We run the portering service of a group of hospitals, and our porters spend most of a shift pushing heavy carts.
We want a low driverless robot that drives under a closed cart and moves it, supplied with that cart. We will run and repair the fleet ourselves.

1. Volume: 200 sets a year. A mid-priced product; a repair bill hurts us more than a slightly higher purchase price.
2. Load: 300 kg, cart included, with at least 200 kg of goods on three levels behind doors.
3. Pace: 1.1 m/s on level corridors, for 8 hours on a charge. It charges itself at a dock.
4. Room: with its cart it passes doorways 1,000 mm clear, is at most 1,100 mm long and 1,400 mm high, and turns round in a lobby 1.5 m square.
5. Floors: ramps up to 1:12 and sills up to 5 mm. Floors are mopped through the day.
6. Staff do not balance loads. All the goods may end up in one half of the cabinet, front, rear or side.
7. It works among patients and visitors and must stop by itself for a person ahead. ISO 3691-4 applies.
8. Everything is wiped with disinfectant daily. A drink spilt on the robot must not reach its electrics.
9. Porters also push the cart by hand. One person must be able to clear a stopped robot and its cart from a corridor without tools.
10. Robot and empty cart together weigh at most 160 kg.
11. Our fitters change a fuse with the cart in place, and a battery or circuit board within half an hour, with hand tools.
12. The maker is a sheet-metal fabricator with a machine shop. This volume will not pay for large moulds or dies.

---

**What the ramp demands**

I start with the ramp, because it decides the layout. A robot of about 80 kg with 300 kg on it makes 380 kg. A 1:12 ramp takes 380 × 9.81 / 12 = 310 N, and rolling at 1.5% takes 56 N. Speeding up at 0.3 m/s² adds 114 N, so I need 480 N in all.

The robot could hook a pin into the cart and drag it on its own castors. Then only the robot's weight gives grip. With about 33 kg on the drive wheels and a friction of 0.6, that is 194 N, too little even to hold a steady climb. So the robot lifts the cart, and the payload presses on the tyres.

The drive wheels stand at mid-length and steer by their difference in speed. The farthest point of the cart is then about 620 mm from the turning centre, a 1.24 m circle. The robot is 766 × 472 mm over its bumpers and enters between legs 621 mm apart.

**Grip without springs**

Two drive wheels and four castors need some suspension. Sprung drive wheels lose: a spring that gives the 1.16 kN I want under load would carry more than the empty robot weighs, 785 N. Instead each side has a rocker, an 8 mm S355 plate with the drive wheel 110 mm ahead of its pivot and a castor 180 mm behind. The cart's centre sits 100 mm ahead of the axle. With the castors trailing, the pivots take (266 − 100) / 376 = 44% of the payload and the wheels 65% of that, 86 kg. The robot's own weight brings it to about 1.16 kN. The rockers swing 4° each way, which lets a tyre rise or drop 14 mm.

With all the goods in the rear half, a wheel bears about 1.0 kN, 45 mm outside its rocker. The twist of 45 N m gives about 38 MPa in the plate's 61 mm waist. The PTFE bushes on the 16 mm pin see about 17 MPa.

Each wheel needs 480 × 0.08 / 2 = 19 N m. A 400 W motor gives 1.27 × 20 × 0.9 = 23 N m through a 20:1 gearbox rated at 44 N m, and 150 rpm on a 160 mm wheel is 1.26 m/s. In-line units are too long for the 146 mm between the centre and the gearbox's face, since the motor alone is 138 mm. So the gearboxes are right-angled and both motors point aft. Two 6005 bearings carry the hub, the outer one with 1.0 × 21 / 12 = 1.75 kN. A tyre that skids sideways brings this to nearly 6 kN, just under the bearing's static rating of about 6.5 kN. The gearbox's spline passes torque only.

**Lifting from a low start**

A scissor folded to 15° would need 2.94 / tan 15° = 11 kN to start. A central ball screw needs little more than the load itself. A 200 W motor through 10:1 and a 5 mm lead gives 0.64 × 10 × 0.88 × 0.9 × 2π / 0.005 = 6.4 kN, about twice the load, at 25 mm/s; I rate it at 6.3 kN. The screw is rated at 15.2 kN and the gearbox at 40 N m, against 3.2 N m at its output. The motor's brake holds the deck.

The nut pushes a ram, which bears on the table through a spherical washer, so tilt does not bend the screw. Four 25 mm posts in bronze sleeves take the tipping moment. With 300 kg centred 180 mm ahead, each post sees about 132 N m, or 91 MPa at its tapped end. The table only rests on the ram, with 9 mm of lost motion. A switch there cuts the torque, so a hand under the deck bears the deck's weight and no drive force.

The deck is 12 mm 6061-T6. That load puts 2.0 kN on its front pads, 177 mm beyond the table, for about 45 MPa and 1.5 mm of droop. An 8 mm plate would droop 5 mm, and 5 × 453 / 266 = 8.5 mm at the cart's front castors, which clear a level floor by 22 mm but a ramp's foot by only 6.4 mm. Two acetal cones find 40 mm holes in the cart from 17 mm off.

**Plate, covers and cart**

Without large tools, the chassis is laser-cut 6 mm steel, bent and welded: a base plate, two raised bridges and four walls. The pivot holes are reamed after welding, because welding would pull them out of line. The lift's ram is turned, and its base, guide plate and table are milled, all from aluminium. The shell, skirts and top tray are 3 mm ABS, thermoformed with 3° of draft or more and routed, since a simple forming tool pays at 200 a year. Bumper rails are bent aluminium extrusions backed by steel bars.

The cart's frame and cabinet are 304, which resists rust, though chlorine disinfectants can pit it if left to dry: a 40 × 20 × 2 mm tube frame, 1 mm panels, 0.8 mm for the shelves and the closed side, and a floor turned up at three walls. A ribbed shelf sees about 70 MPa under 50 kg. Painted steel would cost less but rust at the first chip. The near end has no low cross rail, because the robot enters there, so the frame tube alone holds those legs sideways.

**People, water and leads**

A laser scanner looks 200° ahead through a slot. On a mopped floor at full load I get 0.3 × 1,160 / 380 = 0.92 m/s², so stopping from 1.26 m/s takes 0.86 m plus 0.19 m of response. Awkward loads stop longer, an estimated 2.4 m, so the field with a cart is 2.7 m. Nothing scans the flanks, and the rear lidar protects only 1 m, so reversing and turning on the spot are held to 0.15 m/s. Contact edges and two stop buttons drop the contactors, and the brakes close.

The well under the deck has an upstand round the column and drains through a hose to the floor. Most power leads run on the right and most signal leads on the left. Leads to the rockers and table hang in slack loops, and two steel troughs take the motor leads past the screw. The deck has no lead at all.

**Building and mending**

The order is welded chassis with its drivers and contactors, lift drive, rockers, guides and column, remaining electrics, covers, deck. The lift drive and each rocker are built on the bench first. The four branch fuses, the isolator and the brake-release key switch sit in ports in the right flank, in reach over the cart's low rail. The 60 A main fuse is bolted down inside. Eight deck screws and four tray screws open the top. The boards are then in reach, and the 9.5 kg battery lifts out after four strap screws.

**Check against the brief**

- 300 kg: met with the load centred, 6.3 kN of lift against an estimated 3.6 kN needed. Uneven loads add friction in the post sleeves, which is still to be worked out. Goods: met, on the floor and two shelves behind doors, 250 kg with the cart budgeted at 50 kg, or 238 kg if it comes out at 62 kg, as my detailed estimate says.
- 1.1 m/s: met, 1.26 m/s.
- 8 hours: missed if it drives fully loaded without a pause. The battery's 25.6 V × 40 Ah allows 128 W on average. Rolling takes 56 N × 1.1 m/s = 62 W at the wheels, about 90 W with losses, and I allow 60 W for electronics. These 150 W need 47 Ah, so the battery must grow to 60 Ah and about 14 kg. Half as much again does not fit between the lift's guides and the scanner, so the layout there must change; whether the 13 Ah to spare also feed the front drives and flank scanners named below is to be tested. With empty runs and waits in the shift: to be tested. Charging at a dock: to be tested; the robot has its two contacts in front, but the dock is still to be designed.
- Doorway: met, 835 mm with the brake pedals swung outward. Length 918 mm and height 1,240 mm: met. Turning in the 1.5 m lobby: the 1.24 m circle fits, but missed with the scanner's fields as set. The shortest one for driving with a cart reaches 0.9 m ahead and would see the wall. So would the rear lidar, whose field ends 0.81 m from the turning centre, with the wall at 0.75 m. Shorter fields for turning are still to be defined and tested, and the rear lidar must become one whose field can be switched.
- 1:12 ramp: met dry with the load centred, 696 N of grip against 366 N. Going down, the load's centre shifts 720 / 12 = 60 mm forward, which leaves about 500 N against 310 − 56 = 254 N. Missed when mopped: the grip halves to 348 N, and going down, the load also shifts weight off the drive wheels. The front castors must become driven, steered and braked wheels, which gives about (380 − 64) × 9.81 × 0.3 = 930 N mopped, with 64 kg left on the rear castors. Whether the new drives fit below the scanner's beam is still to be shown. At the ramp's foot the floor rises 15.6 mm under the cart's front castors, and the deck and its posts let them droop by an estimated 1.5 × 453 / 266 + 1.6 = 4.2 mm. The carried cart therefore clears a level floor by 22 mm, as 15 would brush and 20 leave next to nothing; the last 2 mm are to be tested.
- 5 mm sills: to be tested; they need a run-up. Pushing the loaded cart sideways over one may leave a near leg bent by an estimated 0.2 mm, and over a 10 mm sill by 1 mm. This stays open: the frame's side tubes need a thicker wall or a brace there.
- Uneven loads: met on a level floor for a carried cart with its goods in the rear half or either side, where the load's centre stays inside the pads, 138 mm against about 150. A side load centred some 350 mm above the pads tips the cart at a cross slope of 12 / 350 = 3%, so the deck must latch it down. Bends and cross slopes with a side load are then to be tested. So is climbing with a rear-half load: the front castors lift at 14%, and 1:12 with 0.3 m/s² takes 8.3 + 3.1 = 11.4%. Missed for the front half, which is limited to 125 kg because more leaves too little grip for a ramp. Driven front wheels give that grip; how far forward they must stand, and how gently they must brake, so that nothing tips has to be worked out. With the load then centred 267 mm ahead, the deck and its posts bear 267 / 180 = 1.5 times the moment reckoned above: to be checked, as is the cart's gap at a ramp's foot, of which 22 − 15.6 − 1.5 × 4.2 = 0.1 mm is then left, so the deck must carry the cart higher or bend less. Met on the cart's own castors: all the goods in one half, end or side, put 107 to 112 kg on one of them, too much for a 100 kg castor, so they are rated at 150 kg.
- People and ISO 3691-4: to be assessed. Stopping for a person ahead: to be tested up to 2% of slope, 2.4 m in a 2.7 m field; missed on a mopped 1:12 ramp until the front wheels are driven. The unscanned flanks are a further open point: each needs a safety scanner, whose place in the shell and view past the cart's legs are still to be shown.
- Wiping and spills: to be tested, with the hospitals' own disinfectants.
- Clearing a stopped robot: missed with a flat battery, a stop button pressed or a slope over 2%, as the key then cannot release the electric brakes. Otherwise the force to push it is to be tested. The deck has no hand drive, so the cart goes along. All four wheel brakes, the new front pair's included, need a mechanical release that also lets the front wheels swivel. It must be held open by a handle on a cord from the robot's rear, long enough to reach the push bar, so that it also serves a robot without a cart.
- Mass: met as drawn, 128 kg budgeted and 141 kg in the detailed estimate. The changes still to come add 4.5 kg of battery, 9.2 for four front motors with gearboxes like the lift's, 1.2 for their drivers, 0.6 for scanners and an estimated 2.3 for latch and brake releases, which brings it to 141 + 18 = 159 kg. With 1 mm sheet throughout the cart it would be 162 kg; the 0.8 mm shelves and closed side save 2.7 kg. That leaves 1 kg in hand on estimates alone, and a stiffer cart frame or deck has to come out of it, so the whole must be weighed.
- Fuse with the cart on: met for the four branch fuses, missed for the 60 A main fuse, which must become a plug-in one in their port, as the flank has no room for a fourth; the larger fuse block and the way of its two thick leads have to be worked out. Half-hour repairs: to be tested.
- No large moulds or dies: met, with simple forming tools for the covers, a small mould for the tyres and small extrusion dies for the aluminium rails and trims. Price and repair bill: not costed, and both must be before release.

Two gaps are tight. The lowered cones pass 6 mm under the cart's frame, and a brake pedal parked inward leaves about 6 mm beside the skirt. A robot that enters 10 mm off would touch it, so the pedals must become shorter or be kept from turning inward.

**Not yet safe on wet ramps or beside people**

The model that follows has none of the changes that are still called for above. Release waits for them all. Those reckoned so far may add 18 kg.

design.py (build123d, millimetres) builds the pieces and their assembly, and ends with product, the parts list, where each made piece names the folder of its shop programs. Its other words: bodies: what moves as one, the first standing still; joins: how the copies of a body hold; joints: a tree, each at 0 in the pose drawn; stops: copies that meet at the end of a range; couples: gears, screws, belts and cables; rolls: how it runs on the floor; cables: drawn only; order: each copy with the way it comes from, and how far; show: about six seconds of the product at work; along: threaded on before the wire is fixed; carries: the load of its use; yearly: how many are made in a year; spec: the ratings, loads, sizes and flows of such a product; drives: what moves each axis; tools: tool points with their payload; unit: two parts of one bought reducer or screw. Part 1 of 5:

FILE: design.py
"""Under-ride hospital robot with a lifting deck, carrying its closed stainless steel cart. +y is the robot's front."""

import functools
import math

from build123d import *


# Covers
SKIN = 3  # wall of the thermoformed covers
HALF_W, HALF_L, CORNER = 228, 375, 110  # the shell at its lower edge; the front mirrors the rear
BELT_Z, KNUCKLE_Z, WAIST_Z, TOP_Z = 116, 140, 230, 295
DRAFT, FACE_SLOPE, TOP_R = 3, 6.5, 8
NOSE_IN, NOSE_CORNER, SHOULDER_Y = 42, 72, (95, 190)  # both noses are drawn in between knuckle and waist
WINDOW, WINDOW_Z = (76, 16), 238
SLOT, SCAN_SLOT, SCAN_SLOT_DEPTH, SCAN_Z = (44, 12), (470, 20), 75, 154  # the scanner's slot in the front opens 200 degrees
PANE_T, PANE_LAP = 2, 7
BUTTON_X, BUTTON_Z, BUTTON_HOLE = 94, 242, 22.3
CUP_D, CUP_RIM, CUP_DEPTH, CUP_FLOOR, CUP_HOLE = 46, 52, 21, 2, 47.5
LIGHT, LIGHT_Z, LIGHT_LEAD_Y, LEAD_HOLE = (220, 6, 3), 157, 104, 5
SKIRT_Z, SEAM, SKIRT_PROUD = 33, 1, 1
ARCH_X, ARCH_Y, ARCH_Z, ARCH_R, ARCH_TOE = 108, 240, 87, 20, 6
PORT_X, PORT_Z, PORT_HOLE = 14.5, 76, 18.5
SKIRT_SCREWS_Y, SKIRT_SCREW_Z = (115, 175), 58
LUG, LUG_SCREW, INSERT = (140, 34, 8), (58, 346), (5, 8)
WELL, WELL_Z, WELL_DRAFT, WELL_R = (292, 644, 36), 263, 10, 8
WELL_WING, SHELL_OPENING = (192, 100), 10  # the well widens between the shoulders, and the shell's opening lies this far outside it
UPSTAND, UPSTAND_SLOPE = (202, 6), 30  # keeps spills from the column's opening
DRAIN_AT, DRAIN_D, HOSE_AT, HOSE_HOLE = (160, -88), 12, (186, -135), 12  # the well drains to the floor
SERVICE_Y, SERVICE_Z, SERVICE_HOLE, SERVICE_DEPTH = 67, 218, 60, 30  # fuses, isolator and brake release, sunk in the right flank
TRIM, TRIM_R, TRIM_INSET, TRIM_END_Y = 10, 3, 10, 215
BUMPER_Z, BUMPER_H, BUMPER_PROUD, BUMPER_END_Y = 126, 20, 8, 235
RAIL_PROUD, RAIL_BACK, RAIL_FRONT = 3.5, 12, 13.4  # dovetail rail of the contact edge
RAIL_SCREW_X, RAIL_SCREW_Y, EDGE_LEAD_X, LEAD_BUSH = 96, 246, -46, (7, 5.5, 10, 1.5)  # the bush: shank and flange, each with its length

# Chassis
PLATE, PLATE_R, WALL_R = 6, 9, 7.5
BASE_Z, BASE_HALF_W, BASE_Y = 27, 206, (-222, 208)
FLOOR_Z = BASE_Z + PLATE
WHEEL_SLOT, CARRIER_SLOT = (170, 85), (151, 24)  # an unscrewed wheel drops through its slot and comes out under the shell
HOUSING_T, HOUSING_TOP, HOUSING_OUT, HOUSING_GAP, HOUSING_FOOT, HOUSING_BOLT = 1.5, 173.5, 220, (35, 123), (154, 60), (160, 71)
SKIRT_TAB_W, SKIRT_TAB_Z = 84, 75
HATCH, HATCH_REACH, HATCH_COVER, HATCH_COVER_Y, HATCH_BOLTS = 66, 30, (110, 250, 1.5), -78, (94, 196)  # belt and pulleys come out downward
FRONT_LEG_Y, FRONT_LEG_W, FRONT_BRIDGE_IN, LEG_GROMMETS, BUSH_NOTCH = 200, 400, 10, [(60, 76), (-60, 100)], 14
BRIDGE_Y, BRIDGE_LEG_W, BRIDGE_END_Y, BRIDGE_BAY = 210, 260, 355, (96, 244, 338)  # the rear castors rise through its bays
MOTOR_WINDOW = (64, 46, 231)  # in the rear bridge, for a wheel motor to draw back off its gearbox: width, sill, far edge
COVER_TAB_W, COVER_TAB_Z, COVER_LUG_H, COVER_TAB_FOOT = 32, 138, 22, 117
WALL_X, WALL_Y, TOWER_Y = 110, 36, 100
LEDGE_Z, LEDGE_Y, LEDGE_X = 141, 126, 145  # a rocker's pivot tube is lowered past the ledge's front end
LEDGE_HOLES, BEAM_BOLT, BEAM_Y, BEAM_T = [(131, 135), (131, 236)], (131, 214), (226, 254), 3
GROMMET_AT, GROMMET_HOLE = (160, 88), 44
DROP_AT, DROP_HOLE = (60, 300), 22  # lets leads through a bridge

# Castors of the robot: wheel, tread, height, trail
CASTOR_X, CASTOR_Y, CASTOR_GAP = 148, 290, 14
REAR_CASTOR = (75, 23, 100, 22)
FRONT_CASTOR = (100, 22, 128, 24)  # this pair carries three times as much and meets a sill first
CASTOR_PLATE, CASTOR_BOLTS = (94, 76, 5), (76, 58)
CASTOR_H, FRONT_CASTOR_H = REAR_CASTOR[2], FRONT_CASTOR[2]
BRIDGE_Z, FRONT_BRIDGE_Z = CASTOR_H + PLATE, FRONT_CASTOR_H + PLATE

# Wheel drives. Heights of the parts on the axle count outward from the gearbox's flange.
WHEEL_D, WHEEL_W, TRACK, RIM_D, RIM_BORE, WEB_T = 160, 45, 390, 148, 138, 8
AXLE_Z = WHEEL_D / 2
FLANGE, FLANGE_T, SPIGOT, SPIGOT_H, FLANGE_PCD = 60, 10, 50, 3, 70  # 60 mm servo flange
MOTOR_FLANGE_T, MOTOR_SHAFT, MOTOR_SHAFT_L, MOTOR_PLUG_X = 7, 14, 30, 11
WHEEL_MOTOR_L, WHEEL_RATIO, BARREL_L, BEVEL_AT, INPUT_AT = 138, 20, 42, 72, 52
OUTPUT_FROM, OUTPUT_TO = 5, 35
SPLINE_TEETH, SPLINE_MODULE, SHAFT_SPLINE, HUB_SPLINE, SPLINE_PLAY = 18, 0.8, (14.1, 15.84), (14.4, 16.1), 0.04  # DIN 5480 16 x 0.8 x 18: minor and major diameters
CARRIER_X, CARRIER_NOSE, CARRIER_FLANGE = 146, 56, (82, 12)
BOSS_D, BOSS_H, THROAT_D = 58, 51, 42
HUB_BEARING, BEARINGS_FROM = (25, 47, 12), 22  # 6005-2RS
BEARINGS_TO = BEARINGS_FROM + 2 * HUB_BEARING[2]
BORE_CLIP, HUB_CLIP = (49.5, 1.75, 1.85), (23.9, 1.2, 1.3)  # DIN 472 and 471: groove diameter, ring, groove width
HUB_FROM, HUB_FLANGE, HUB_PILOT, HUB_END, WHEEL_PCD, WHEEL_BOLTS = OUTPUT_FROM + 1, (58, 53, 61), 30, 64, 46, 6
GREASE_ROOM, HUB_CAP = 17, (19, 6)
WHEEL_FROM = TRACK / 2 - WHEEL_W / 2 - CARRIER_X

# Rockers. Each carries a drive wheel and a rear castor, and gives the wheel two thirds of the load on its pivot. The pivots are the
# chassis's rear tipping line: with all the rated goods in the cart's rear half it takes 1.4 m/s2, or a 14% slope, to lift the front castors.
# They stand above the axle, so that braking presses the wheels down. These drop or rise 14 mm; the foot of a 1:12 ramp takes 12.
ROCKER_T, ROCKER_SWING, ROCKER_TOP, ROCKER_NOSE_Y, ROCKER_FOOT_R = 8, 4, (114, 122), 48, 6
PIVOT_Y, PIVOT_Z, PIVOT_D, PIVOT_LUG_X, PIVOT_LUG = -110, 100, 16, 160, (-174, 16)
PIVOT_TUBE_D, BUSH, PIVOT_PLAY, PIN_HEAD, KEEPER_AT = 28, (18, 12, 24, 1), 0.2, (32, 3), 12
SHIM = (22, 16.1, 1.5)  # DIN 988, picked from 0.1 to 3 thick at each end of the tube to suit the welded gap
STOP_PAD, STOP_PADS_Y = (24, 3), (ROCKER_NOSE_Y - ROCKER_FOOT_R, -195)
BRACKET_Z, BRACKET_H, BRACKET_HALF_L = 180, 25, 98
BRACKET_BOLTS_Y, PLATE_BOLT, WING_BOLT = (50, 86), (126, 68), (130, 25)

STROKE, OVERRUN, LEAD = 60, 2, 5
LIFT_MOTOR_L, LIFT_RATIO, LIFT_GEARBOX_L, LIFT_SHAFT, LIFT_KEY = 112, 5, 53, 12, (4, 16, 2.5)
BELT_PITCH, BELT_TEETH, BELT_W, SCREW_TEETH, MOTOR_TEETH = 5, 90, 15, 36, 18  # HTD 5M
BELT_LAND, BELT_BACK = 0.57, 1.17
BELT_SPAN = (BELT_TEETH - (SCREW_TEETH + MOTOR_TEETH) / 2) * BELT_PITCH / 2
LIFT_MOTOR_Y = -(BELT_SPAN + math.sqrt(BELT_SPAN**2 - 2 * ((SCREW_TEETH - MOTOR_TEETH) * BELT_PITCH / math.tau) ** 2)) / 2
PULLEY_Z, PULLEY_H, PULLEY_WASHER, BELT_TAKE_UP = 44, 20, (18, 2), 3
LIFT_BASE_W, LIFT_BASE_Y, TUNNEL_Z, MOTOR_SEAT_Z, SEAT_STEP_Y = 84, (-198, 48), 66, 77, -42
TUNNEL_W, TUNNEL_WAIST, TUNNEL_R = 68, 54, 9
LIFT_BASE_BOLTS = [(32, 41), (34.5, -100)]
THRUST_BEARING, THRUST_Z, THRUST_THROAT = (15, 35, 11), 72, 30
SHOULDER_Z = THRUST_Z + 2 * THRUST_BEARING[2]
CAP, CAP_BOLTS = (68, 8), 52
SCREW_D, SCREW_TOP = 20, 290
NUT_Z, NUT_D, NUT_L, NUT_FLANGE, NUT_PCD, NUT_ANGLES = 244, 36, 41, (58, 44, 10), 47, (0, 45, 135, 180, 225, 315)  # DIN 69051
RAM_D, RAM_BORE, RAM_PCD, RAM_GAP, RAM_FLOAT, RAM_COLLAR = 60, 24, 48, 10, 1, (39, 2)
BALL_WASHER, BALL_SEAT, BALL_STACK = (36, 21, 27), (23.2, 31, 7.5), 11.6  # DIN 6319 C 21 and D 23.2
SHOULDER_SCREW = (8, 25, 13, 5.5, 6, 11)  # ISO 7379: shoulder, head and thread, each with its length
LOST_MOTION, CRUSH_SWITCH, CRUSH_GAP = 9, (16, 30, 22), 2  # the ram sinks this far from under a table that is held up; a switch sees it go after 3
TROUGH, TROUGH_Y, TIES_Y, TIE = (26, 28, 1.5), (-62, 44), (-54, 39), (4.8, 1.2)  # the motors' leads pass the screw in two troughs, below the stop washers
GUIDE_Z, GUIDE_PLATE = BRACKET_Z + BRACKET_H, (270, 224, 15)
GUIDE_TOP = GUIDE_Z + GUIDE_PLATE[2]
POST_D, POST_PITCH, POST_RECESS, STOP_WASHER = 25, 120, 6, (33, 4)
SLEEVE_D, SLEEVE_L, SLEEVE_FLANGE, SLEEVE_PCD = 33, 74, (52, 5), 42
DECK_Z, DECK_T, TABLE = 355, 12, (178, 20)
TABLE_Z = DECK_Z - TABLE[1]
SLEEVE_TOP = TABLE_Z - STROKE - OVERRUN
POST_Z = SLEEVE_TOP - SLEEVE_L - OVERRUN
FINGER, DECK_REAR_Y = 26, -226  # the deck sinks into the well with a finger's room round it and under it, and ends 32 short of the cart's frame
DECK_BOLTS, PRESENCE_X, PRESENCE_Y, PRESENCE_L, PRESENCE_HOLE = (30, 72), 60, 9, 40, 12.5
CART_SENSOR_X, CART_SENSOR_Y = 66, 12  # from the lowered deck both see the docking bar, beside its holes, with the robot 10 mm and 1 degree off
PRESENCE_SWITCHES = [(s * PRESENCE_X, -s * PRESENCE_Y) for s in (1, -1)]
CART_SENSORS = [(s * CART_SENSOR_X, s * CART_SENSOR_Y) for s in (1, -1)]
PAD, PAD_R, PADS_AT = (44, 56, 3), 10, [(98, -190), (144, 0), (98, 266)]
CONE, CONE_X = (38, 6, 15), 100  # they find their holes from 17 mm off, and enter them by 12
COLUMN, COLUMN_T, COLUMN_TOP, INNER_COLUMN_Z, WIPER = 190, 1, 291, 285, (1.5, 8)
COLUMN_SCREW_X, COLUMN_FOOT_SCREW_Y, WIPER_NOTCH, STANDOFF_AT = 50, 105, (9, 7), (122, 100)
SWITCH, SWITCH_X, SWITCH_Y, SWITCH_SCREWS, SWITCH_T = (18, 30, 12), 69, (STOP_WASHER[0] - POST_PITCH) / 2 + 2, (14, 24), 3
SWITCH_Z = [POST_Z - STOP_WASHER[1] / 2 - drop for drop in (0, STROKE)]  # they sense a stop washer across 2 mm; the encoder counts from there to the end
SWITCH_FOOT = [(90, -34), (90, -16)]

# Supply, controls and sensors
BATTERY, BATTERY_Y, TRAY_T, STRAP_W, STRAP_T, STRAP_BOLTS = (280, 156, 112), 197, 3, 50, 2, (298, 28)  # it lifts out through the shell's opening
BATTERY_TRAY_BOLTS = (170, 32, (0, 246))
FOAM, FOAM_SQUEEZED = (260, 46, 5), 3.5
BATTERY_Z = FRONT_BRIDGE_Z + TRAY_T
MOUNT = (15, 15)
SHELF_Z = LEDGE_Z + BEAM_T + MOUNT[1]
SHELF_TOP, SHELF_HALF_W, SHELF_Y, SHELF_NOTCH = SHELF_Z + TRAY_T, 170, (-288, -120), (100, -192)
BOARD, BOARD_BOLTS, BOARD_LIFT = (90, 80, 1.6), (80, 70), 8
POWER_BOARD_AT, MOTION_BOARD_AT = (120, -186), (-120, -186)
POWER_PLUGS = {"battery": (-22, 32), "motion": (2, 33), "safety": (20, 33), "fan": (-20, -33), "lidar": (-4, -33), "computer": (18, -32)}
MOTION_PLUGS = {
    "upper limit": (-26, 33), "lower limit": (-13, 33), "CAN": (26, 33),
    "computer": (-26, -33), "right sonar": (-11, -33), "left sonar": (4, -33), "safety": (24, -33),
    "supply": (-38, 0), "right light": (38, 12), "left light": (38, -6),
}
EAR = 3  # screw flanges of the bought units
COMPUTER_AT, COMPUTER_BOLTS, COMPUTER_H, ANTENNA_X = (0, -241), (130, 64), 50, 44
COMPUTER_SOCKETS = (58, 34, 16)  # to each side, height, pitch
SAFETY_AT, SAFETY, SAFETY_BOLTS = (-176, 0), (56, 80, 56), 102
FAN_AT, FAN, FAN_BOLTS = (140, -266), (40, 10, 38), 32
WHEEL_DRIVER_AT, WHEEL_DRIVER_BOLTS = (-62, 125), (70, 136)
LIFT_DRIVER_AT, LIFT_DRIVER_BOLTS = (14, 125), 120
CONTACTORS_AT, FUSE_AT, POWER_BOLTS = [(176, 151), (176, 110)], (176, 184), 50
FUSE_BLOCK, FUSE_BLOCK_BOLTS, FUSE_NECK, FUSE_CAP, FUSE_PITCH = (50, 36, 22), 42, (29, 6), (32, 18), 6
INCLINOMETER_AT = (-166, 128)
CHARGE_RELAY_AT, RESISTOR_AT, RESISTOR_BOLTS = (76, 80), (132, 112), 40
PANEL_T, ISOLATOR_HOLE, ISOLATOR_NECK, ISOLATOR_L = 3, 22.5, 6, 28
SPEAKER_AT, SPEAKER_HOLE, SPEAKER_BOLTS = (-62, 262), 48, 42
STAND_Y, STAND_W, STAND_T, STAND_Z, STAND_FOOT, STAND_LIDAR_BOLT = 293, 64, 3, 225.5, (22, 278), (20, 185)
SCANNER_FOOT, LINER_T, LINER_TOP, LINER_HALF_W, LINER_BOLT = (26, 309), 2, 167, 204, (24, 152)
SADDLE, SADDLE_WALL, WALL_SADDLE, PLATE_SADDLES = (24, 23, 6), 1.5, (68, 158), [(0, 98), (30, -98), (-30, -98)]
CAMERA, CAMERA_Y, CAMERA_BOLT_X = (90, 25, 25), 341, 22.5
CHARGE_BLOCK, CHARGE_Y, CHARGE_BOLT_X = (76, 20, 70), 328, 30
CONTACT_D, CONTACT_L, CONTACT_STUD, CONTACT_HOLE = 16, 38, 34, 6.2

# Cart, drawn carried: its castors hang clear of the floor
CART_W, CART_L, CART_Y, CART_Z, CART_TOP, CART_CLEAR = 700, 800, 100, 350, 1240, 22  # the foot of a 1:12 ramp takes 15.6 of the clearance, and droop 4.2
SHEET, THIN_SHEET, TUBE_WALL, TUBE_R = 1, 0.8, 1.5, 2  # the shelves and the closed side are of the thin sheet
FRAME_TUBE, CORNER_POST, POST_WALL = (40, 20), 25, 1.2
FRAME_WALL, FRAME_R = 2, 3  # the near legs have no cross rail, so this wall alone holds them sideways
FRAME_TOP = CART_Z + FRAME_TUBE[1]
FLOOR_BAR, FLOOR_BAR_WALL, FLOOR_BAR_R = (60, FRAME_TUBE[1], 660), 2, 3  # bars under the floor, three of which lie on the deck's pads
FLOOR_BARS_Y, DOCK_HOLE = (PADS_AT[0][1], PADS_AT[2][1] / 2, PADS_AT[2][1]), 40
LEG_D, LEG_X, LEG_Y, PLUG, LEG_GUSSET = 28, 326, 317, (4, 24), (40, 4)
LOW_RAIL, LOW_RAIL_Z = (20, 30), 165
MARKER_D, MARKER_Y = 16, -50
WRAP_T, WRAP_Z, WRAP_H, WRAP_ANGLE = 1.5, 198, 98, 356
CAP_H, PANEL_Z, RETURNS = 45, 366, (25, 14)
PANEL_TOP = CART_TOP - CAP_H
DOOR_DEPTH, DOOR_GAP, HINGE_D, HINGE_L, HINGE_Z = 15, 2, 6, 50, (480, 1085)
DOOR_W = CART_L / 2 - RETURNS[0] - 1.5 * DOOR_GAP
HINGE_X, HINGE_Y, HINGE_LEAF = -(CART_W + HINGE_D) / 2, CART_L / 2 - RETURNS[0] - DOOR_GAP / 2, (15, 1.5)
LATCH_Y, LATCH_Z, LATCH_HANDLE = -35, 412, (70, 30, 20)
LATCH_CASE, LATCH_SCREW_Z, SPINDLE, SPINDLE_HOLE = (40, 56, 13), 22, 8, 12.5  # the handle shoots a rod into the frame and one into the head
BOLT_D, BOLT_AT, BOLT_IN, LATCH_THROW, LATCH_TURN = 8, 9.1, 8.5, 14, 90
KEEP_TUBE = (10.5, 0.8)  # welded through the frame for the lower rod: it drains to the ground and keeps the frame shut
COVE, COVE_R = 20, 3  # the floor turns up at the three walls and is seam-welded to them and to the posts
STILE, DOOR_HEAD_W = (25, 10), 26  # the far door's stile lies behind the near door and stops on the head
ANGLE, ANGLE_DROP, ANGLE_X, STUD_X, STUD_IN, SHELVES_Z = 20, 40, (-333, 345), 260, 12, (640, 910)
CART_SHELF, SHELF_RIB_X = (640, 740, 25), 100  # the ledges' legs stand up at both its ends
BAR_D, BAR_OUT, BAR_Z, GUSSET_T, GUSSET_Z = 25, 100, 998, 3, 928
CART_WHEEL, CART_CASTOR_H, CART_CASTOR_TRAIL, CART_CASTOR_HUB = (100, 30), 128, 36, 34
CART_CASTOR_Z = CART_CLEAR + CART_CASTOR_H
CART_CASTOR_TURNS = (25, 25, 48, 48)

# ISO metric fasteners by thread size
PITCH = {3: 0.5, 4: 0.7, 5: 0.8, 6: 1, 8: 1.25, 12: 1.75}
CLEAR = {3: 3.4, 4: 4.5, 5: 5.5, 6: 6.6, 8: 9, 12: 13.5}
HEAD = {3: 5.5, 4: 7, 5: 8.5, 6: 10, 8: 13, 12: 18}
KEY = {3: 2.5, 4: 3, 5: 4, 6: 5, 8: 6, 12: 10}
FLATS = {3: 5.5, 4: 7, 6: 10, 8: 13, 12: 18}
LEAD_IN = 0.5

UP, DOWN = (Align.CENTER, Align.CENTER, Align.MIN), (Align.CENTER, Align.CENTER, Align.MAX)
HALVES = [Rot(0, 0, 0), Rot(0, 0, 180)]  # right and left, or front and rear


def tan(degrees):
    return math.tan(math.radians(degrees))


def both(x, y):
    return [(x, y), (-x, y)]


def four(x, y):
    return [(x, y), (-x, y), (-x, -y), (x, -y)]


def pitched(x, y, about=(0, 0)):
    """Four holes x by y apart."""
    return [(about[0] + u, about[1] + v) for u, v in four(x / 2, y / 2)]


def circle_of(pcd, angles):
    return [(pcd / 2 * math.cos(math.radians(a)), pcd / 2 * math.sin(math.radians(a))) for a in angles]


def facing(point, way):
    return Location(Plane(point, z_dir=way))


def on(z, points, way=1):
    """Places on a level face that looks up, or down."""
    return [facing((x, y, z), (0, 0, way)) for x, y in points]


def bore(places, d, depth):
    with Locations(*places):
        Cylinder(d / 2, depth, align=DOWN, mode=Mode.SUBTRACT)


def tap(places, d, depth):
    """Blind threads, drilled three pitches deeper."""
    bore(places, d, depth)
    bore(places, round(d - PITCH[d] + 0.01, 1), depth + 3 * PITCH[d])


def sink(places, d, mouth, depth):
    """Holes with a 90 degree mouth: a countersink or a lead-in."""
    bore(places, d, depth)
    with Locations(*places):
        Cone(d / 2, mouth / 2, (mouth - d) / 2, align=DOWN, mode=Mode.SUBTRACT)


def countersink(places, d, depth):
    sink(places, CLEAR[d], 2.24 * d, depth)


def outline(plane, *corners):
    """A face through corners (u, v) or (u, v, radius)."""
    with BuildSketch() as flat:
        Polygon(*[c[:2] for c in corners], align=None)
        for u, v, r in [c for c in corners if len(c) > 2]:
            fillet(flat.vertices().sort_by_distance((u, v, 0))[0], r)
    face = flat.face()
    return plane * (face if face.normal_at().Z > 0 else -face)


def mirrored(corners):
    """The whole of an outline that is symmetric about u = 0, from its right half."""
    return corners + [(-u, *rest) for u, *rest in corners[::-1]]


def quartered(corners):
    """The whole of a doubly symmetric outline, from its first quarter."""
    return mirrored([(u, -v, *r) for u, v, *r in corners[::-1]] + corners)


def hexagon(flats, z=0.0):
    with BuildSketch() as recess:
        RegularPolygon(flats / 2, 6, major_radius=False)
    return Pos(0, 0, z) * recess.face()


def bent(plane, t, *points, radius=None):
    """Section of bent sheet. The points follow one face, the metal lies to their left, and inner radii are t unless given."""
    radius = radius or t
    ways = [(Vector(b) - Vector(a)).normalized() for a, b in zip(points, points[1:])]
    near, far = [], []
    for p, a, b in zip(points, [ways[0], *ways], [*ways, ways[-1]]):
        q = Vector(p) + Vector(-a.Y - b.Y, a.X + b.X) * t / (1 + a.dot(b))
        turn = a.cross(b).Z
        radii = [()] * 2 if abs(turn) < 1e-9 else [(radius + t,), (radius,)][:: 1 if turn > 0 else -1]
        near.append((*p, *radii[0]))
        far.append((q.X, q.Y, *radii[1]))
    return outline(plane, *near, *far[::-1])


def across_x(x=0.0):
    """The plane (y, z) at x."""
    return Plane.YZ.offset(x)


def across_y(y=0.0):
    """The plane (x, z) at y."""
    return Plane.XZ.offset(-y)


def steps(start, *lands, edge=LEAD_IN, hollow=False):
    """(radius, z) along a shaft or bore that begins at start; a land is (diameter, where it ends). Standing edges are chamfered."""
    way, points = -1 if hollow else 1, []
    for k, (d, end) in enumerate(lands):
        r = d / 2
        stand = [not 0 <= j < len(lands) or way * (d - lands[j][0]) > 2 * edge for j in (k - 1, k + 1)]
        points += [(r - way * edge, start), (r, start + edge)] if edge and stand[0] else [(r, start)]
        points += [(r, end - edge), (r - way * edge, end)] if edge and stand[1] else [(r, end)]
        start = end
    return points


def turned(outside, inside=None):
    """Half the section of a round piece."""
    inside = inside or [(0, outside[0][1]), (0, outside[-1][1])]
    return outline(Plane.XZ, *outside, *inside[::-1])


def ring(d, hole, height, z=0.0):
    return turned(steps(z, (d, z + height), edge=0), steps(z, (hole, z + height), edge=0))


# Covers


def shell_row(z):
    """The shell at a height: half width at the middle and at the noses, half length, corner radius."""
    lean = (z - BELT_Z) * tan(DRAFT)
    ease = (1 - math.cos(math.pi * min(max((z - KNUCKLE_Z) / (WAIST_Z - KNUCKLE_Z), 0), 1))) / 2
    face = max(z - KNUCKLE_Z, 0) * (tan(FACE_SLOPE) - tan(DRAFT))
    return HALF_W - lean, HALF_W - lean - NOSE_IN * ease, HALF_L - lean - face, CORNER - lean - (CORNER - NOSE_CORNER) * ease


def shell_section(z, wall):
    """The shell's plan at a height, wall further in along its normal."""
    row = shell_row(z)
    slope = [(a - b) * 100 for a, b in zip(row, shell_row(z + 0.01))]
    inset = [wall * math.hypot(1, s) for s in slope[:3]]
    diagonal = wall * math.hypot(1, (slope[1] + slope[2] - 2 * slope[3]) / math.sqrt(2) + slope[3])
    wide, nose, long = (a - b for a, b in zip(row, inset))
    corner = row[3] - ((inset[1] + inset[2]) / math.sqrt(2) - diagonal) / (math.sqrt(2) - 1)
    y0, y1 = (y - 0.3 * wall * (wide - nose) / NOSE_IN for y in SHOULDER_Y)
    with BuildSketch() as plan:
        with BuildLine():
            Bezier((wide, y0), (wide, (2 * y0 + y1) / 3), (nose, (y0 + 2 * y1) / 3), (nose, y1))
            side = Line((nose, y1), (nose, long - corner))
            JernArc(side @ 1, (0, 1), corner, 90)
            mirror(about=Plane.XZ)
            Line((wide, -y0), (wide, y0))
            mirror(about=Plane.YZ)
            for y in (long, -long):
                Line((corner - nose, y), (nose - corner, y))
        make_face()
    return Pos(0, 0, z) * plan.face()


@functools.cache
def shell_body(wall, below=0):
    top = TOP_Z - wall
    with BuildPart() as body:
        loft([shell_section(KNUCKLE_Z + (top - KNUCKLE_Z) * k / 20, wall) for k in range(21)])
        fillet(body.edges().group_by(Axis.Z)[-1], TOP_R - wall)
        loft([shell_section(z, wall) for z in (BELT_Z - below, KNUCKLE_Z)], ruled=True)
    return body.part


def on_face(x, z, lean=FACE_SLOPE):
    """A place on the shell's front face, looking out square to it; with lean negative, the way that its openings are routed."""
    return Location(Plane((x, shell_row(z)[2], z), (-1, 0, 0), (0, 1, tan(lean))))


def on_flank(y, z):
    return Location(Plane((shell_row(z)[0], y, z), (0, 1, 0), (1, 0, tan(DRAFT))))


def on_belt(proud):
    """The four screws of a bumper rail, and the hole for its lead."""
    screws = [facing((x, HALF_L + proud, BUMPER_Z), (0, 1, 0)) for x in (RAIL_SCREW_X, -RAIL_SCREW_X)]
    screws += [facing((s * (HALF_W + proud), RAIL_SCREW_Y, BUMPER_Z), (s, 0, 0)) for s in (1, -1)]
    return screws, [facing((EDGE_LEAD_X, HALF_L + proud, BUMPER_Z), (0, 1, 0))]


def shell_openings(end):
    """What is routed in the front (0) or the rear (1): x, z, width, height, depth."""
    return [(0, WINDOW_Z, *WINDOW, 8), (BUTTON_X, BUTTON_Z, CUP_HOLE, CUP_HOLE, 11), *[(0, SCAN_Z, *SLOT, 8)] * end]


def well_corners(inset):
    """A quarter of the well's rim, or of a line that runs inset inside it."""
    x, y, back = WELL[0] / 2, WELL_WING[1] - inset * tan(22.5), WELL_WING[0] - WELL[0] / 2
    return [(x + back - inset, y, max(40 - inset, 2)), (x - inset, y + back, 20 + inset), (x - inset, WELL[1] / 2 - inset, max(WELL[2] - inset, 2))]


def well_plan(inset, z=0.0):
    return outline(Plane.XY.offset(z), *quartered(well_corners(inset)))


SCAN_SLOT_AT = on_face(0, SCAN_Z, 0)
SERVICE_PORTS = [on_flank(y, SERVICE_Z) for y in (SERVICE_Y, 0, -SERVICE_Y)]


def make_shell():
    screws, lead = on_belt(0)
    with BuildPart() as shell:
        add(shell_body(0))
        add(shell_body(SKIN, 1), mode=Mode.SUBTRACT)
        extrude(well_plan(-SHELL_OPENING, TOP_Z), amount=-2 * SKIN, mode=Mode.SUBTRACT)
        with BuildSketch(Plane(SCAN_SLOT_AT).offset(-SCAN_SLOT_DEPTH)):
            SlotOverall(*SCAN_SLOT)
        extrude(amount=SCAN_SLOT_DEPTH + 8, mode=Mode.SUBTRACT)
        bore([p * Pos(0, 0, 1) for p in SERVICE_PORTS], SERVICE_HOLE, 2 * SKIN)
        for end, half in enumerate(HALVES):
            for x, z, width, height, depth in shell_openings(end):
                with BuildSketch(Plane(half * on_face(x, z, -FACE_SLOPE)).offset(-depth)):
                    SlotOverall(width, height) if width > height else Circle(width / 2)
                extrude(amount=depth + 8, mode=Mode.SUBTRACT)
        bore([half * p for half in HALVES for p in screws], CLEAR[4], 2 * SKIN)
        bore([half * p * Pos(0, 0, 1) for half in HALVES for p in (*lead, on_flank(LIGHT_LEAD_Y, LIGHT_Z))], LEAD_HOLE, 2 * SKIN)
        bore([HALVES[1] * on_face(-BUTTON_X, BUTTON_Z) * Pos(0, 0, 1)], BUTTON_HOLE, 2 * SKIN)
    return shell.part


SKIRT_TOP = BELT_Z - SEAM


def skirt_inset(z, wall=0):
    """How far the skirt lies inside the shell's lower edge."""
    return (SKIRT_TOP - z) * tan(DRAFT) - SKIRT_PROUD + wall


def skirt_body(wall, past=0):
    with BuildPart() as body:
        for z in (SKIRT_Z - past, SKIRT_TOP + past):
            with BuildSketch(Plane.XY.offset(z)):
                inset = skirt_inset(z, wall)
                RectangleRounded(2 * (HALF_W - inset), 2 * (HALF_L - inset), CORNER - inset)
        loft()
    return body.part


PORTS = [facing((x, HALF_L - skirt_inset(PORT_Z), PORT_Z), (0, 1, -tan(DRAFT))) for x in (PORT_X, -PORT_X)]
SKIRT_SCREWS = [facing((s * (HALF_W - skirt_inset(SKIRT_SCREW_Z)), y, SKIRT_SCREW_Z), (s, 0, -tan(DRAFT))) for s in (1, -1) for y in SKIRT_SCREWS_Y]


def arch_profile(at):
    return [(at - 2 * ARCH_TOE, SKIRT_Z - 5), (HALF_L + 10, SKIRT_Z - 5), (HALF_L + 10, ARCH_Z), (at, ARCH_Z, ARCH_R), (at, SKIRT_Z, ARCH_TOE), (at - 2 * ARCH_TOE, SKIRT_Z)]


def make_skirt():
    with BuildPart() as arch:
        extrude(outline(across_y(HALF_L + 10), *arch_profile(ARCH_X)), amount=HALF_L)
        extrude(outline(across_x(), *arch_profile(ARCH_Y)), amount=HALF_W + 10, mode=Mode.INTERSECT)
        mirror(about=Plane.YZ)
    with BuildPart() as skirt:
        add(skirt_body(0))
        add(skirt_body(SKIN, 1), mode=Mode.SUBTRACT)
        split(bisect_by=across_y(SEAM / 2), keep=Keep.BOTTOM)
        add(arch.part, mode=Mode.SUBTRACT)
        bore([p * Pos(0, 0, 1) for p in PORTS], PORT_HOLE, 2 * SKIN)
        bore([p * Pos(0, 0, 1) for p in SKIRT_SCREWS], CLEAR[4], 2 * SKIN)
    return skirt.part


LUG_Y = HALF_L - skirt_inset(BRIDGE_Z, SKIN) - LUG[1] / 2


def make_skirt_lug():
    with BuildPart() as lug:
        Box(*LUG, align=UP)
        bore(on(LUG[2], both(LUG_SCREW[0], LUG_SCREW[1] - LUG_Y)), INSERT[0], LUG[2])
    return lug.part


def well_body(wall):
    """The room above the top tray, grown by wall."""
    rim, floor = TOP_Z + SKIN - wall, WELL_Z - wall
    top, run = UPSTAND[0] / 2 - wall * tan(UPSTAND_SLOPE / 2), UPSTAND[1] / tan(UPSTAND_SLOPE)
    with BuildPart() as room:
        loft([well_plan((TOP_Z + SKIN - z) * tan(WELL_DRAFT) - wall * math.hypot(1, tan(WELL_DRAFT)), z) for z in (floor, rim)], ruled=True)
        with Locations((0, 0, rim)):
            Box(2 * HALF_W + 40, 2 * HALF_L + 40, 20, align=UP)
        fillet(room.edges().group_by(Axis.Z)[0], WELL_R + wall)
        fillet(room.faces().filter_by(Plane.XY).sort_by(Axis.Z)[1].inner_wires()[0].edges(), WELL_R - wall)
        squares = ((floor, top + run), (floor + UPSTAND[1], top))
        loft([outline(Plane.XY.offset(z), *quartered([(half, half, half - COLUMN / 2 + 2)])) for z, half in squares], ruled=True, mode=Mode.SUBTRACT)
    return room.part


def top_tray_outline():
    wide, nose, long, corner = shell_row(TOP_Z)
    inside, step = TRIM_INSET + TRIM / 2 + 0.5, TRIM_END_Y - 3
    return outline(Plane.XY, *quartered([(wide - 3, 114, 50), (nose - 4, 168, 60), (nose - 4, step, 2), (nose - inside, step, 4), (nose - inside, long - inside, corner - inside)]))


def column_opening():
    return outline(Plane.XY, *quartered([(COLUMN / 2 + 2, COLUMN / 2 + 2, 4)]))


def make_top_tray():
    with BuildPart() as tray:
        add(well_body(SKIN))
        add(well_body(0), mode=Mode.SUBTRACT)
        extrude(top_tray_outline(), amount=TOP_Z + 2 * SKIN, mode=Mode.INTERSECT)
        extrude(column_opening(), amount=WELL_Z + UPSTAND[1] + 1, mode=Mode.SUBTRACT)
        bore(on(WELL_Z + 1, [DRAIN_AT]), DRAIN_D + 0.5, 2 * SKIN)
        bore(on(WELL_Z + 1, four(*STANDOFF_AT)), CLEAR[4], 2 * SKIN)
    return tray.part


def make_drain():
    with BuildPart() as fitting:
        revolve(turned(steps(-24, (8, -12), (DRAIN_D, 0), (18, 1), edge=0.4), steps(-24, (5, 1), hollow=True)), Axis.Z)
    return fitting.part


def make_service_bezel():
    """A rubber sleeve from the shell to the switch panel."""
    r = SERVICE_HOLE / 2
    outside = [(r, -SERVICE_DEPTH), (r, -SKIN - 3), (r + 0.8, -SKIN), (r, -SKIN), (r, 0), (r + 3, 0), (r + 3, 1), (r + 2, 2)]
    with BuildPart() as bezel:
        revolve(turned(outside, steps(-SERVICE_DEPTH, (SERVICE_HOLE - 4, 2), hollow=True)), Axis.Z)
    return bezel.part


def hoop(half_w, long, corner, end_y):
    """The U that a strip follows round one end of the robot."""
    with BuildLine() as path:
        FilletPolyline((half_w, end_y), (half_w, long), (-half_w, long), (-half_w, end_y), radius=corner)
    return path.wire()


TRIM_HOOP = (*(size - TRIM_INSET for size in shell_row(TOP_Z)[1:]), TRIM_END_Y)
BELT_HOOP = (HALF_W, HALF_L, CORNER, BUMPER_END_Y)


def make_nose_trim():
    with BuildPart() as trim:
        with BuildSketch(across_y(TRIM_END_Y)):
            with Locations((TRIM_HOOP[0], 0)):
                RectangleRounded(TRIM, TRIM, TRIM_R)
        sweep(path=hoop(*TRIM_HOOP))
    return trim.part


def belt_x(height):
    """The shell's face at a height above the bumper's middle."""
    return shell_row(BUMPER_Z + height)[0]


RAIL_SECTION = [(belt_x(-RAIL_BACK / 2), -RAIL_BACK / 2), (HALF_W + RAIL_PROUD, -RAIL_FRONT / 2), (HALF_W + RAIL_PROUD, RAIL_FRONT / 2), (belt_x(RAIL_BACK / 2), RAIL_BACK / 2)]


def make_bumper_rail():
    screws, lead = ([Pos(0, 0, -BUMPER_Z) * p for p in places] for places in on_belt(RAIL_PROUD))
    with BuildPart() as rail:
        sweep(outline(across_y(BUMPER_END_Y), *RAIL_SECTION), path=hoop(*BELT_HOOP))
        countersink(screws, 4, 6)
        bore(lead, LEAD_HOLE, 6)
    return rail.part


def make_contact_edge():
    low, high, out = -BUMPER_H / 2, BUMPER_H / 2, HALF_W + BUMPER_PROUD
    section = outline(across_y(BUMPER_END_Y), (belt_x(low), low), (out, low, 3.5), (out, high, 3.5), (belt_x(high), high), *RAIL_SECTION[::-1])
    with BuildPart() as edge:
        sweep(section, path=hoop(*BELT_HOOP))
    return edge.part


def pane(width, height):
    with BuildPart() as piece:
        with BuildSketch():
            RectangleRounded(width + 2 * PANE_LAP, height + 2 * PANE_LAP, PANE_LAP)
        extrude(amount=PANE_T)
    return piece.part


def make_camera_pane():
    return pane(*WINDOW)


def make_lidar_pane():
    return pane(*SLOT)


CUP_OUTSIDE = steps(-CUP_DEPTH - CUP_FLOOR, (CUP_D, 0), (CUP_RIM, 1.5))
CUP_INSIDE = [(BUTTON_HOLE / 2, -CUP_DEPTH - CUP_FLOOR), (BUTTON_HOLE / 2, -CUP_DEPTH), (17, -CUP_DEPTH), (CUP_D / 2 - 1, 1.5)]


def make_stop_cup():
    with BuildPart() as cup:
        revolve(turned(CUP_OUTSIDE, CUP_INSIDE), Axis.Z)
    return cup.part


def make_light_strip():
    with BuildPart() as strip:
        with BuildSketch():
            SlotOverall(*LIGHT[:2])
        extrude(amount=LIGHT[2])
        fillet(strip.edges().group_by(Axis.Z)[-1], 1.5)
    return strip.part


# Chassis

TAB_FACE_X = HALF_W - skirt_inset(BASE_Z, SKIN)
LIFT_BASE_SCREWS = [p for bolt in LIFT_BASE_BOLTS for p in both(*bolt)]
WHEEL_DRIVER_SCREWS = pitched(*WHEEL_DRIVER_BOLTS, WHEEL_DRIVER_AT)
LIFT_DRIVER_SCREWS = [(LIFT_DRIVER_AT[0], LIFT_DRIVER_AT[1] + s * LIFT_DRIVER_BOLTS / 2) for s in (1, -1)]
POWER_SCREWS = [(x + s * POWER_BOLTS / 2, y) for x, y in (*CONTACTORS_AT, FUSE_AT, CHARGE_RELAY_AT, INCLINOMETER_AT) for s in (1, -1)]
POWER_SCREWS += [(RESISTOR_AT[0], RESISTOR_AT[1] + s * RESISTOR_BOLTS / 2) for s in (1, -1)]
HATCH_SCREWS = pitched(*HATCH_BOLTS, (0, HATCH_COVER_Y))


def make_base_plate():
    lean = (SKIRT_TAB_Z - BASE_Z) * tan(DRAFT)
    bay = [(*CARRIER_SLOT, 5), (WHEEL_SLOT[0], CARRIER_SLOT[1], 3), (*WHEEL_SLOT, 5), (BASE_HALF_W, WHEEL_SLOT[1], 5)]
    castor_room = [(WALL_X + PLATE, BASE_Y[0], 20), (CASTOR_X, -BRIDGE_Y, 20), (BASE_HALF_W, -BRIDGE_Y, 5)]  # for a rear castor that swivels with its rocker's tail down
    side = [*castor_room, *[(x, -y, r) for x, y, r in bay[::-1]], *bay, (BASE_HALF_W, BASE_Y[1], 2)]
    with BuildPart() as plate:
        extrude(outline(Plane.XY, *mirrored(side)), amount=PLATE)
        for y in (sum(SKIRT_SCREWS_Y) / 2, -sum(SKIRT_SCREWS_Y) / 2):
            tabs = bent(across_y(y), PLATE, (-TAB_FACE_X - lean, SKIRT_TAB_Z - BASE_Z), (-TAB_FACE_X, 0), (TAB_FACE_X, 0), (TAB_FACE_X + lean, SKIRT_TAB_Z - BASE_Z), radius=PLATE_R)
            extrude(tabs, amount=SKIRT_TAB_W / 2, both=True)
        with BuildSketch():
            with Locations((0, -HATCH_REACH / 2)):
                SlotCenterToCenter(HATCH_REACH, HATCH, rotation=90)
            with Locations((0, LIFT_MOTOR_Y)):
                RectangleRounded(HATCH, HATCH, 8)
        extrude(amount=PLATE, mode=Mode.SUBTRACT)
        countersink(on(0, LIFT_BASE_SCREWS, -1), 6, PLATE)
        bore(on(PLATE, [HOSE_AT]), HOSE_HOLE, PLATE)
        bore(on(PLATE, WHEEL_DRIVER_SCREWS + LIFT_DRIVER_SCREWS + POWER_SCREWS + HATCH_SCREWS + four(*HOUSING_BOLT)), 4, PLATE)
        bore([Pos(0, 0, -BASE_Z) * half * p for half in HALVES for p in SKIRT_SCREWS], 4, SKIN + PLATE + 1)
    return plate.part


def make_hatch_cover():
    with BuildPart() as cover:
        with BuildSketch():
            RectangleRounded(*HATCH_COVER[:2], 10)
        extrude(amount=HATCH_COVER[2])
        bore(on(HATCH_COVER[2], pitched(*HATCH_BOLTS)), CLEAR[4], HATCH_COVER[2])
    return cover.part


HOUSING_X = WHEEL_SLOT[0] - 2


def make_wheel_housing():
    """Keeps what the tyre throws from the electrics. Its cheek straddles the wheel carrier, and its corners are sealed with mastic."""
    t, y, relief = HOUSING_T, WHEEL_SLOT[1] + HOUSING_T, 2 * HOUSING_T + 0.5
    (gap_y, gap_z), (foot_x, foot_y), root = HOUSING_GAP, HOUSING_FOOT, FLOOR_Z + relief
    with BuildPart() as housing:
        extrude(bent(Plane.XY.offset(root), t, (HOUSING_OUT, y), (HOUSING_X, y), (HOUSING_X, -y), (HOUSING_OUT, -y)), amount=HOUSING_TOP - relief - root)
        extrude(bent(across_y(), t, (HOUSING_OUT, HOUSING_TOP), (HOUSING_X, HOUSING_TOP), (HOUSING_X, gap_z)), amount=y - relief, both=True)
        for start in (y - relief, -foot_y):
            extrude(bent(across_y(start), t, (foot_x, FLOOR_Z), (HOUSING_X + t, FLOOR_Z), (HOUSING_X + t, gap_z)), amount=y - relief - foot_y)
        extrude(outline(across_x(HOUSING_X), *mirrored([(gap_y, FLOOR_Z), (gap_y, gap_z, 6)])), amount=t, mode=Mode.SUBTRACT)
        bore(on(FLOOR_Z + t, four(*HOUSING_BOLT)[::3]), CLEAR[4], t)
    return housing.part


SPEAKER_SCREWS = pitched(SPEAKER_BOLTS, SPEAKER_BOLTS, SPEAKER_AT)
LEG_HOLES = [facing((x, FRONT_LEG_Y, z), (0, 1, 0)) for x, z in LEG_GROMMETS]


def cover_inset(z):
    """How far the shell's inner face, or a tab that lies on it, is inside its lower edge."""
    return (z - BELT_Z) * tan(DRAFT) + SKIN

def make_front_bridge():
    """Carries the front castors, the battery and the scanner. z = 0 is its underside."""
    root, x = FRONT_LEG_Y + PLATE + PLATE_R + 2, HALF_W - FRONT_BRIDGE_IN
    with BuildPart() as piece:
        extrude(outline(Plane.XY, *mirrored([(x, root), (x, HALF_L - FRONT_BRIDGE_IN, CORNER - FRONT_BRIDGE_IN)])), amount=PLATE)
        extrude(bent(across_x(), PLATE, (root + 10, PLATE), (FRONT_LEG_Y, PLATE), (FRONT_LEG_Y, FLOOR_Z - FRONT_CASTOR_H), radius=PLATE_R), amount=FRONT_LEG_W / 2, both=True)
        bore(on(PLATE, [p for at in both(CASTOR_X, CASTOR_Y) for p in pitched(*CASTOR_BOLTS, at)]), 6, PLATE)
        bore(on(PLATE, both(*LUG_SCREW) + pitched(*BATTERY_TRAY_BOLTS)), 4, PLATE)
        with BuildSketch():
            with Locations((EDGE_LEAD_X, HALF_L - FRONT_BRIDGE_IN)):
                SlotOverall(2 * BUSH_NOTCH, BUSH_NOTCH, rotation=90)
        extrude(amount=PLATE, mode=Mode.SUBTRACT)
        bore(on(PLATE, both(*SCANNER_FOOT)), CLEAR[4], PLATE)
        bore(on(PLATE, both(CHARGE_BOLT_X, CHARGE_Y)), CLEAR[5], PLATE)
        bore([Pos(0, PLATE, -FRONT_CASTOR_H) * p for p in LEG_HOLES], DROP_HOLE, PLATE)
    return piece.part


def make_cover_lug():
    """Takes a screw of the front bumper rail; z = 0 lies on the shell, which leans."""
    with BuildPart() as lug:
        with BuildSketch():
            with Locations((0, FRONT_BRIDGE_Z - BUMPER_Z - COVER_LUG_H / 2)):
                RectangleRounded(COVER_TAB_W, COVER_LUG_H, 3)
        extrude(amount=-PLATE)
        bore([Rot(DRAFT, 0, 0) * Pos(0, 0, 1)], 4, PLATE + 2)
    return lug.part


BAR_LEAD = on(-PLATE, [(-EDGE_LEAD_X, 0)], -1)


def make_bumper_bar():
    """Welded between two cover lugs or tabs, it backs the bumper rail's whole span; z = 0 lies on the shell."""
    with BuildPart() as bar:
        Box(2 * RAIL_SCREW_X - COVER_TAB_W, BUMPER_H, PLATE, align=DOWN)
        bore(BAR_LEAD, LEAD_BUSH[0], PLATE)
    return bar.part


def make_lead_bush():
    d, length, flange, t = LEAD_BUSH
    with BuildPart() as bush:
        revolve(turned(steps(-length, (d, 0), (flange, t), edge=0.3), steps(-length, (LEAD_HOLE, t), edge=0.3, hollow=True)), Axis.Z)
    return bush.part


def make_rear_bridge():
    """Carries the rear sensors; its tabs carry the shell and the bumper. z = 0 is its underside."""
    (bay, bay_from, bay_to), leg, ear = BRIDGE_BAY, BRIDGE_LEG_W / 2, RAIL_SCREW_X + COVER_TAB_W / 2
    top, root = COVER_TAB_Z - CASTOR_H, BRIDGE_Y + PLATE + PLATE_R + 2
    tab = [(BRIDGE_END_Y - 5, 0), (HALF_L - cover_inset(CASTOR_H), 0), (HALF_L - cover_inset(COVER_TAB_Z), top)]
    with BuildPart() as piece:
        extrude(outline(Plane.XY, *mirrored([(leg, root), (leg, bay_from, 3), (bay, bay_from, 4), (bay, bay_to, 4), (ear, bay_to, 3), (ear, BRIDGE_END_Y)])), amount=PLATE)
        extrude(bent(across_x(), PLATE, (root + 10, PLATE), (BRIDGE_Y, PLATE), (BRIDGE_Y, FLOOR_Z - CASTOR_H), radius=PLATE_R), amount=leg, both=True)
        for x in (RAIL_SCREW_X, -RAIL_SCREW_X):
            extrude(bent(across_x(x), PLATE, *tab, radius=PLATE_R), amount=COVER_TAB_W / 2, both=True)
        with Locations(*[(x, y, MOTOR_WINDOW[1] - CASTOR_H) for x, y in both(CARRIER_X - BEVEL_AT, BRIDGE_Y)]):
            Box(MOTOR_WINDOW[0], 2 * (MOTOR_WINDOW[2] - BRIDGE_Y), CASTOR_H, align=UP, mode=Mode.SUBTRACT)
        bore(on(PLATE, both(*STAND_FOOT)), 5, PLATE)
        bore(on(PLATE, both(*LUG_SCREW)), CLEAR[4], PLATE)
        bore(on(PLATE, [DROP_AT]), DROP_HOLE, PLATE)
        bore([Pos(0, 0, -CASTOR_H) * p for p in on_belt(0)[0][:2]], 4, SKIN + PLATE + 2)
        bore(on(PLATE, [SPEAKER_AT]), SPEAKER_HOLE, PLATE)
        bore(on(PLATE, SPEAKER_SCREWS), 3, PLATE)
    return piece.part


def make_cover_beam():
    """Lies on the ledges, above the rockers; its tabs take the ends of the rear bumper rail. z = 0 is its underside."""
    (y0, y1), arm, end = BEAM_Y, WALL_X + PLATE, LEDGE_HOLES[0][1] - 12
    foot, top = ((HALF_W - cover_inset(z), z - LEDGE_Z) for z in (COVER_TAB_FOOT, LEDGE_Z + BEAM_T))
    with BuildPart() as beam:
        extrude(bent(across_y(y1), BEAM_T, foot, top, (-top[0], top[1]), (-foot[0], foot[1])), amount=y1 - y0)
        for side in (1, -1):
            extrude(outline(Plane.XY, (side * arm, y0), (side * arm, end, 4), (side * LEDGE_X, end, 4), (side * LEDGE_X, y0)), amount=BEAM_T)
        bore(on(BEAM_T, [p for hole in (*LEDGE_HOLES, BEAM_BOLT) for p in both(*hole)]), CLEAR[4], BEAM_T)
        bore([Pos(0, 0, -LEDGE_Z) * p for p in on_belt(0)[0][2:]], 4, SKIN + BEAM_T + 2)
    return beam.part


def wall_plate(*side_view):
    """Stands at x = 0, with a tower for the lift's guides."""
    with BuildPart() as plate:
        extrude(outline(across_x(), (WALL_Y, FLOOR_Z), *side_view, (TOWER_Y, GUIDE_Z - 1), (WALL_Y, GUIDE_Z - 1)), amount=PLATE)
        bore([facing((PLATE, y, BRACKET_Z + BRACKET_H / 2), (1, 0, 0)) for y in BRACKET_BOLTS_Y], CLEAR[8], PLATE)
    return plate.part


def make_cable_wall():
    with BuildPart() as piece:
        add(wall_plate((FRONT_LEG_Y, FLOOR_Z), (FRONT_LEG_Y, FRONT_BRIDGE_Z), (TOWER_Y, FRONT_BRIDGE_Z, 3)))
        bore([facing((PLATE, *GROMMET_AT), (1, 0, 0))], GROMMET_HOLE, PLATE)
    return piece.part


def make_motor_wall():
    """Carries a rocker's pivot, and turns its ledge toward +x."""
    root, end = LEDGE_Z - PLATE - WALL_R - 3, BRIDGE_BAY[1]
    with BuildPart() as piece:
        add(wall_plate((BRIDGE_Y, FLOOR_Z), (BRIDGE_Y, BRIDGE_Z, PLATE + PLATE_R), (end, BRIDGE_Z), (end, root), (TOWER_Y, root, 3)))
        extrude(bent(across_y(end), PLATE, (LEDGE_X - WALL_X, LEDGE_Z), (0, LEDGE_Z), (0, root), radius=WALL_R), amount=end - LEDGE_Y)
        bore(on(LEDGE_Z, [(x - WALL_X, y) for x, y in (*LEDGE_HOLES, BEAM_BOLT)]), 4, PLATE)
        bore([facing((PLATE, -PIVOT_Y, PIVOT_Z), (1, 0, 0))], PIVOT_D, PLATE)
    return piece.part


def make_right_motor_wall():
    with BuildPart() as piece:
        add(make_motor_wall())
        mirror(about=Plane.YZ, mode=Mode.REPLACE)
    return piece.part


def make_pivot_lug():
    """Its hole and the wall's are reamed in line after welding."""
    rear, r = PIVOT_LUG
    with BuildPart() as lug:
        extrude(outline(across_x(), (rear, FLOOR_Z), (PIVOT_Y + r, FLOOR_Z), (PIVOT_Y + r, PIVOT_Z + r, r), (PIVOT_Y - r, PIVOT_Z + r, r)), amount=PLATE)
        bore([facing((PLATE, PIVOT_Y, PIVOT_Z), (1, 0, 0))], PIVOT_D, PLATE)
        bore([facing((PLATE, PIVOT_Y - KEEPER_AT, PIVOT_Z), (1, 0, 0))], 4, PLATE)
    return lug.part


def grommet(hole):
    r = hole / 2
    with BuildPart() as piece:
        revolve(turned([(r + 3, -2), (r + 3, 0), (r, 0), (r, PLATE), (r + 3, PLATE), (r + 3, PLATE + 2)], steps(-2, (hole - 4, PLATE + 2), hollow=True)), Axis.Z)
    return piece.part


def make_wall_grommet():
    return grommet(GROMMET_HOLE)


def make_bridge_grommet():
    return grommet(DROP_HOLE)


def castor_axle(castor):
    d, _, height, trail = castor
    return 0, -trail, d / 2 - height


def make_castor_plate():
    with BuildPart() as plate:
        with BuildSketch():
            RectangleRounded(*CASTOR_PLATE[:2], 9)
        extrude(amount=-CASTOR_PLATE[2])
        revolve(turned(steps(-19, (28, -16.2), (20, -12), (62, -CASTOR_PLATE[2]), edge=0)), Axis.Z)
        bore(on(0, pitched(*CASTOR_BOLTS)), CLEAR[6], CASTOR_PLATE[2])
    return plate.part


def castor_fork(castor):
    _, y, z = castor_axle(castor)
    with BuildPart() as fork:
        revolve(turned([(31, -22), (32, -21), (32, -12.1)], [(0, -22), (0, -19.2), (14.2, -19.2), (14.2, -16.1), (10.05, -16.1), (10.05, -12.1)]), Axis.Z)
        extrude(outline(across_x(), (-26, -21), (26, -21), (y + 14, z - 16, 14), (y - 18, z - 16, 14)), amount=CASTOR_GAP / 2 - 0.2, both=True)
        bore([facing((CASTOR_GAP, y, z), (1, 0, 0))], 12.1, 2 * CASTOR_GAP)
    return fork.part


def castor_wheels(castor):
    r, near, far = castor[0] / 2, CASTOR_GAP / 2, CASTOR_GAP / 2 + castor[1]
    half = [(0, far + 1), (9, far + 1), (10, far - 3), (r - 11, far - 3), (r - 9, far), (r, far, 4), (r, near, 4), (6, near)]
    with BuildPart() as wheels:
        revolve(outline(Plane.XZ, *half, *[(u, -v, *rest) for u, v, *rest in half[::-1]]), Axis.Z)
    return wheels.part


# Servo motors and gearboxes: the flange's face is z = 0 and the shaft points up z

FLANGE_HOLES = circle_of(FLANGE_PCD, (45, 135, 225, 315))


def square_flange(plane):
    with BuildSketch() as flange:
        RectangleRounded(FLANGE, FLANGE, 4)
    return plane * flange.face()


def motor_case(length):
    with BuildPart() as case:
        extrude(square_flange(Plane.XY), amount=-MOTOR_FLANGE_T)
        with BuildSketch() as stator:
            Rectangle(FLANGE, FLANGE)
            chamfer(stator.vertices(), 18)
        extrude(amount=54 - length)
        revolve(turned(steps(-length, (52, 22 - length), (58, 54 - length), (SPIGOT - 0.05, SPIGOT_H), edge=0.8)), Axis.Z)  # encoder cap, brake, spigot
        with Locations((-MOTOR_PLUG_X, FLANGE / 2, 40 - length), (MOTOR_PLUG_X, FLANGE / 2, 40 - length)):  # plugs for power with brake, and for the encoder
            Box(18, 28, 22)
        add(revolve(turned(motor_core(length, 0.05)), Axis.Z, mode=Mode.PRIVATE), mode=Mode.SUBTRACT)
        bore(on(0, FLANGE_HOLES), CLEAR[5], MOTOR_FLANGE_T)
    return case.part


def motor_core(length, play):
    """Encoder disc, brake disc, rotor and shaft."""
    p, z = 2 * play, -length
    return steps(z + 8 - play, (30 + p, z + 10 + play), (10 + p, z + 34 - play), (44 + p, z + 38 + play), (15 + p, z + 58 - play), (32 + p, -16 + play), (17 + p, SPIGOT_H), (MOTOR_SHAFT + p, MOTOR_SHAFT_L), edge=0)


def motor_shaft(length):
    with BuildPart() as shaft:
        revolve(turned(motor_core(length, 0)), Axis.Z)
        chamfer(shaft.edges().sort_by(Axis.Z)[-1], LEAD_IN)
        with Locations((MOTOR_SHAFT / 2, 0, MOTOR_SHAFT_L - 11)):
            Box(4, 5, 18)  # its key
    return shaft.part


def make_wheel_motor():
    return motor_case(WHEEL_MOTOR_L)


def make_wheel_motor_shaft():
    return motor_shaft(WHEEL_MOTOR_L)


def make_lift_motor():
    return motor_case(LIFT_MOTOR_L)


def make_lift_motor_shaft():
    return motor_shaft(LIFT_MOTOR_L)


WHEEL_MOTOR_AT = Location(Plane((INPUT_AT, 0, -BEVEL_AT), (0, 0, 1), (-1, 0, 0)))
LIFT_MOTOR_AT = Pos(0, 0, -LIFT_GEARBOX_L) * Rot(0, 0, 90)


def motor_side(motor_at, points):
    """Places on the gearbox's face that takes the motor."""
    return [motor_at * p for p in on(0, points, -1)]
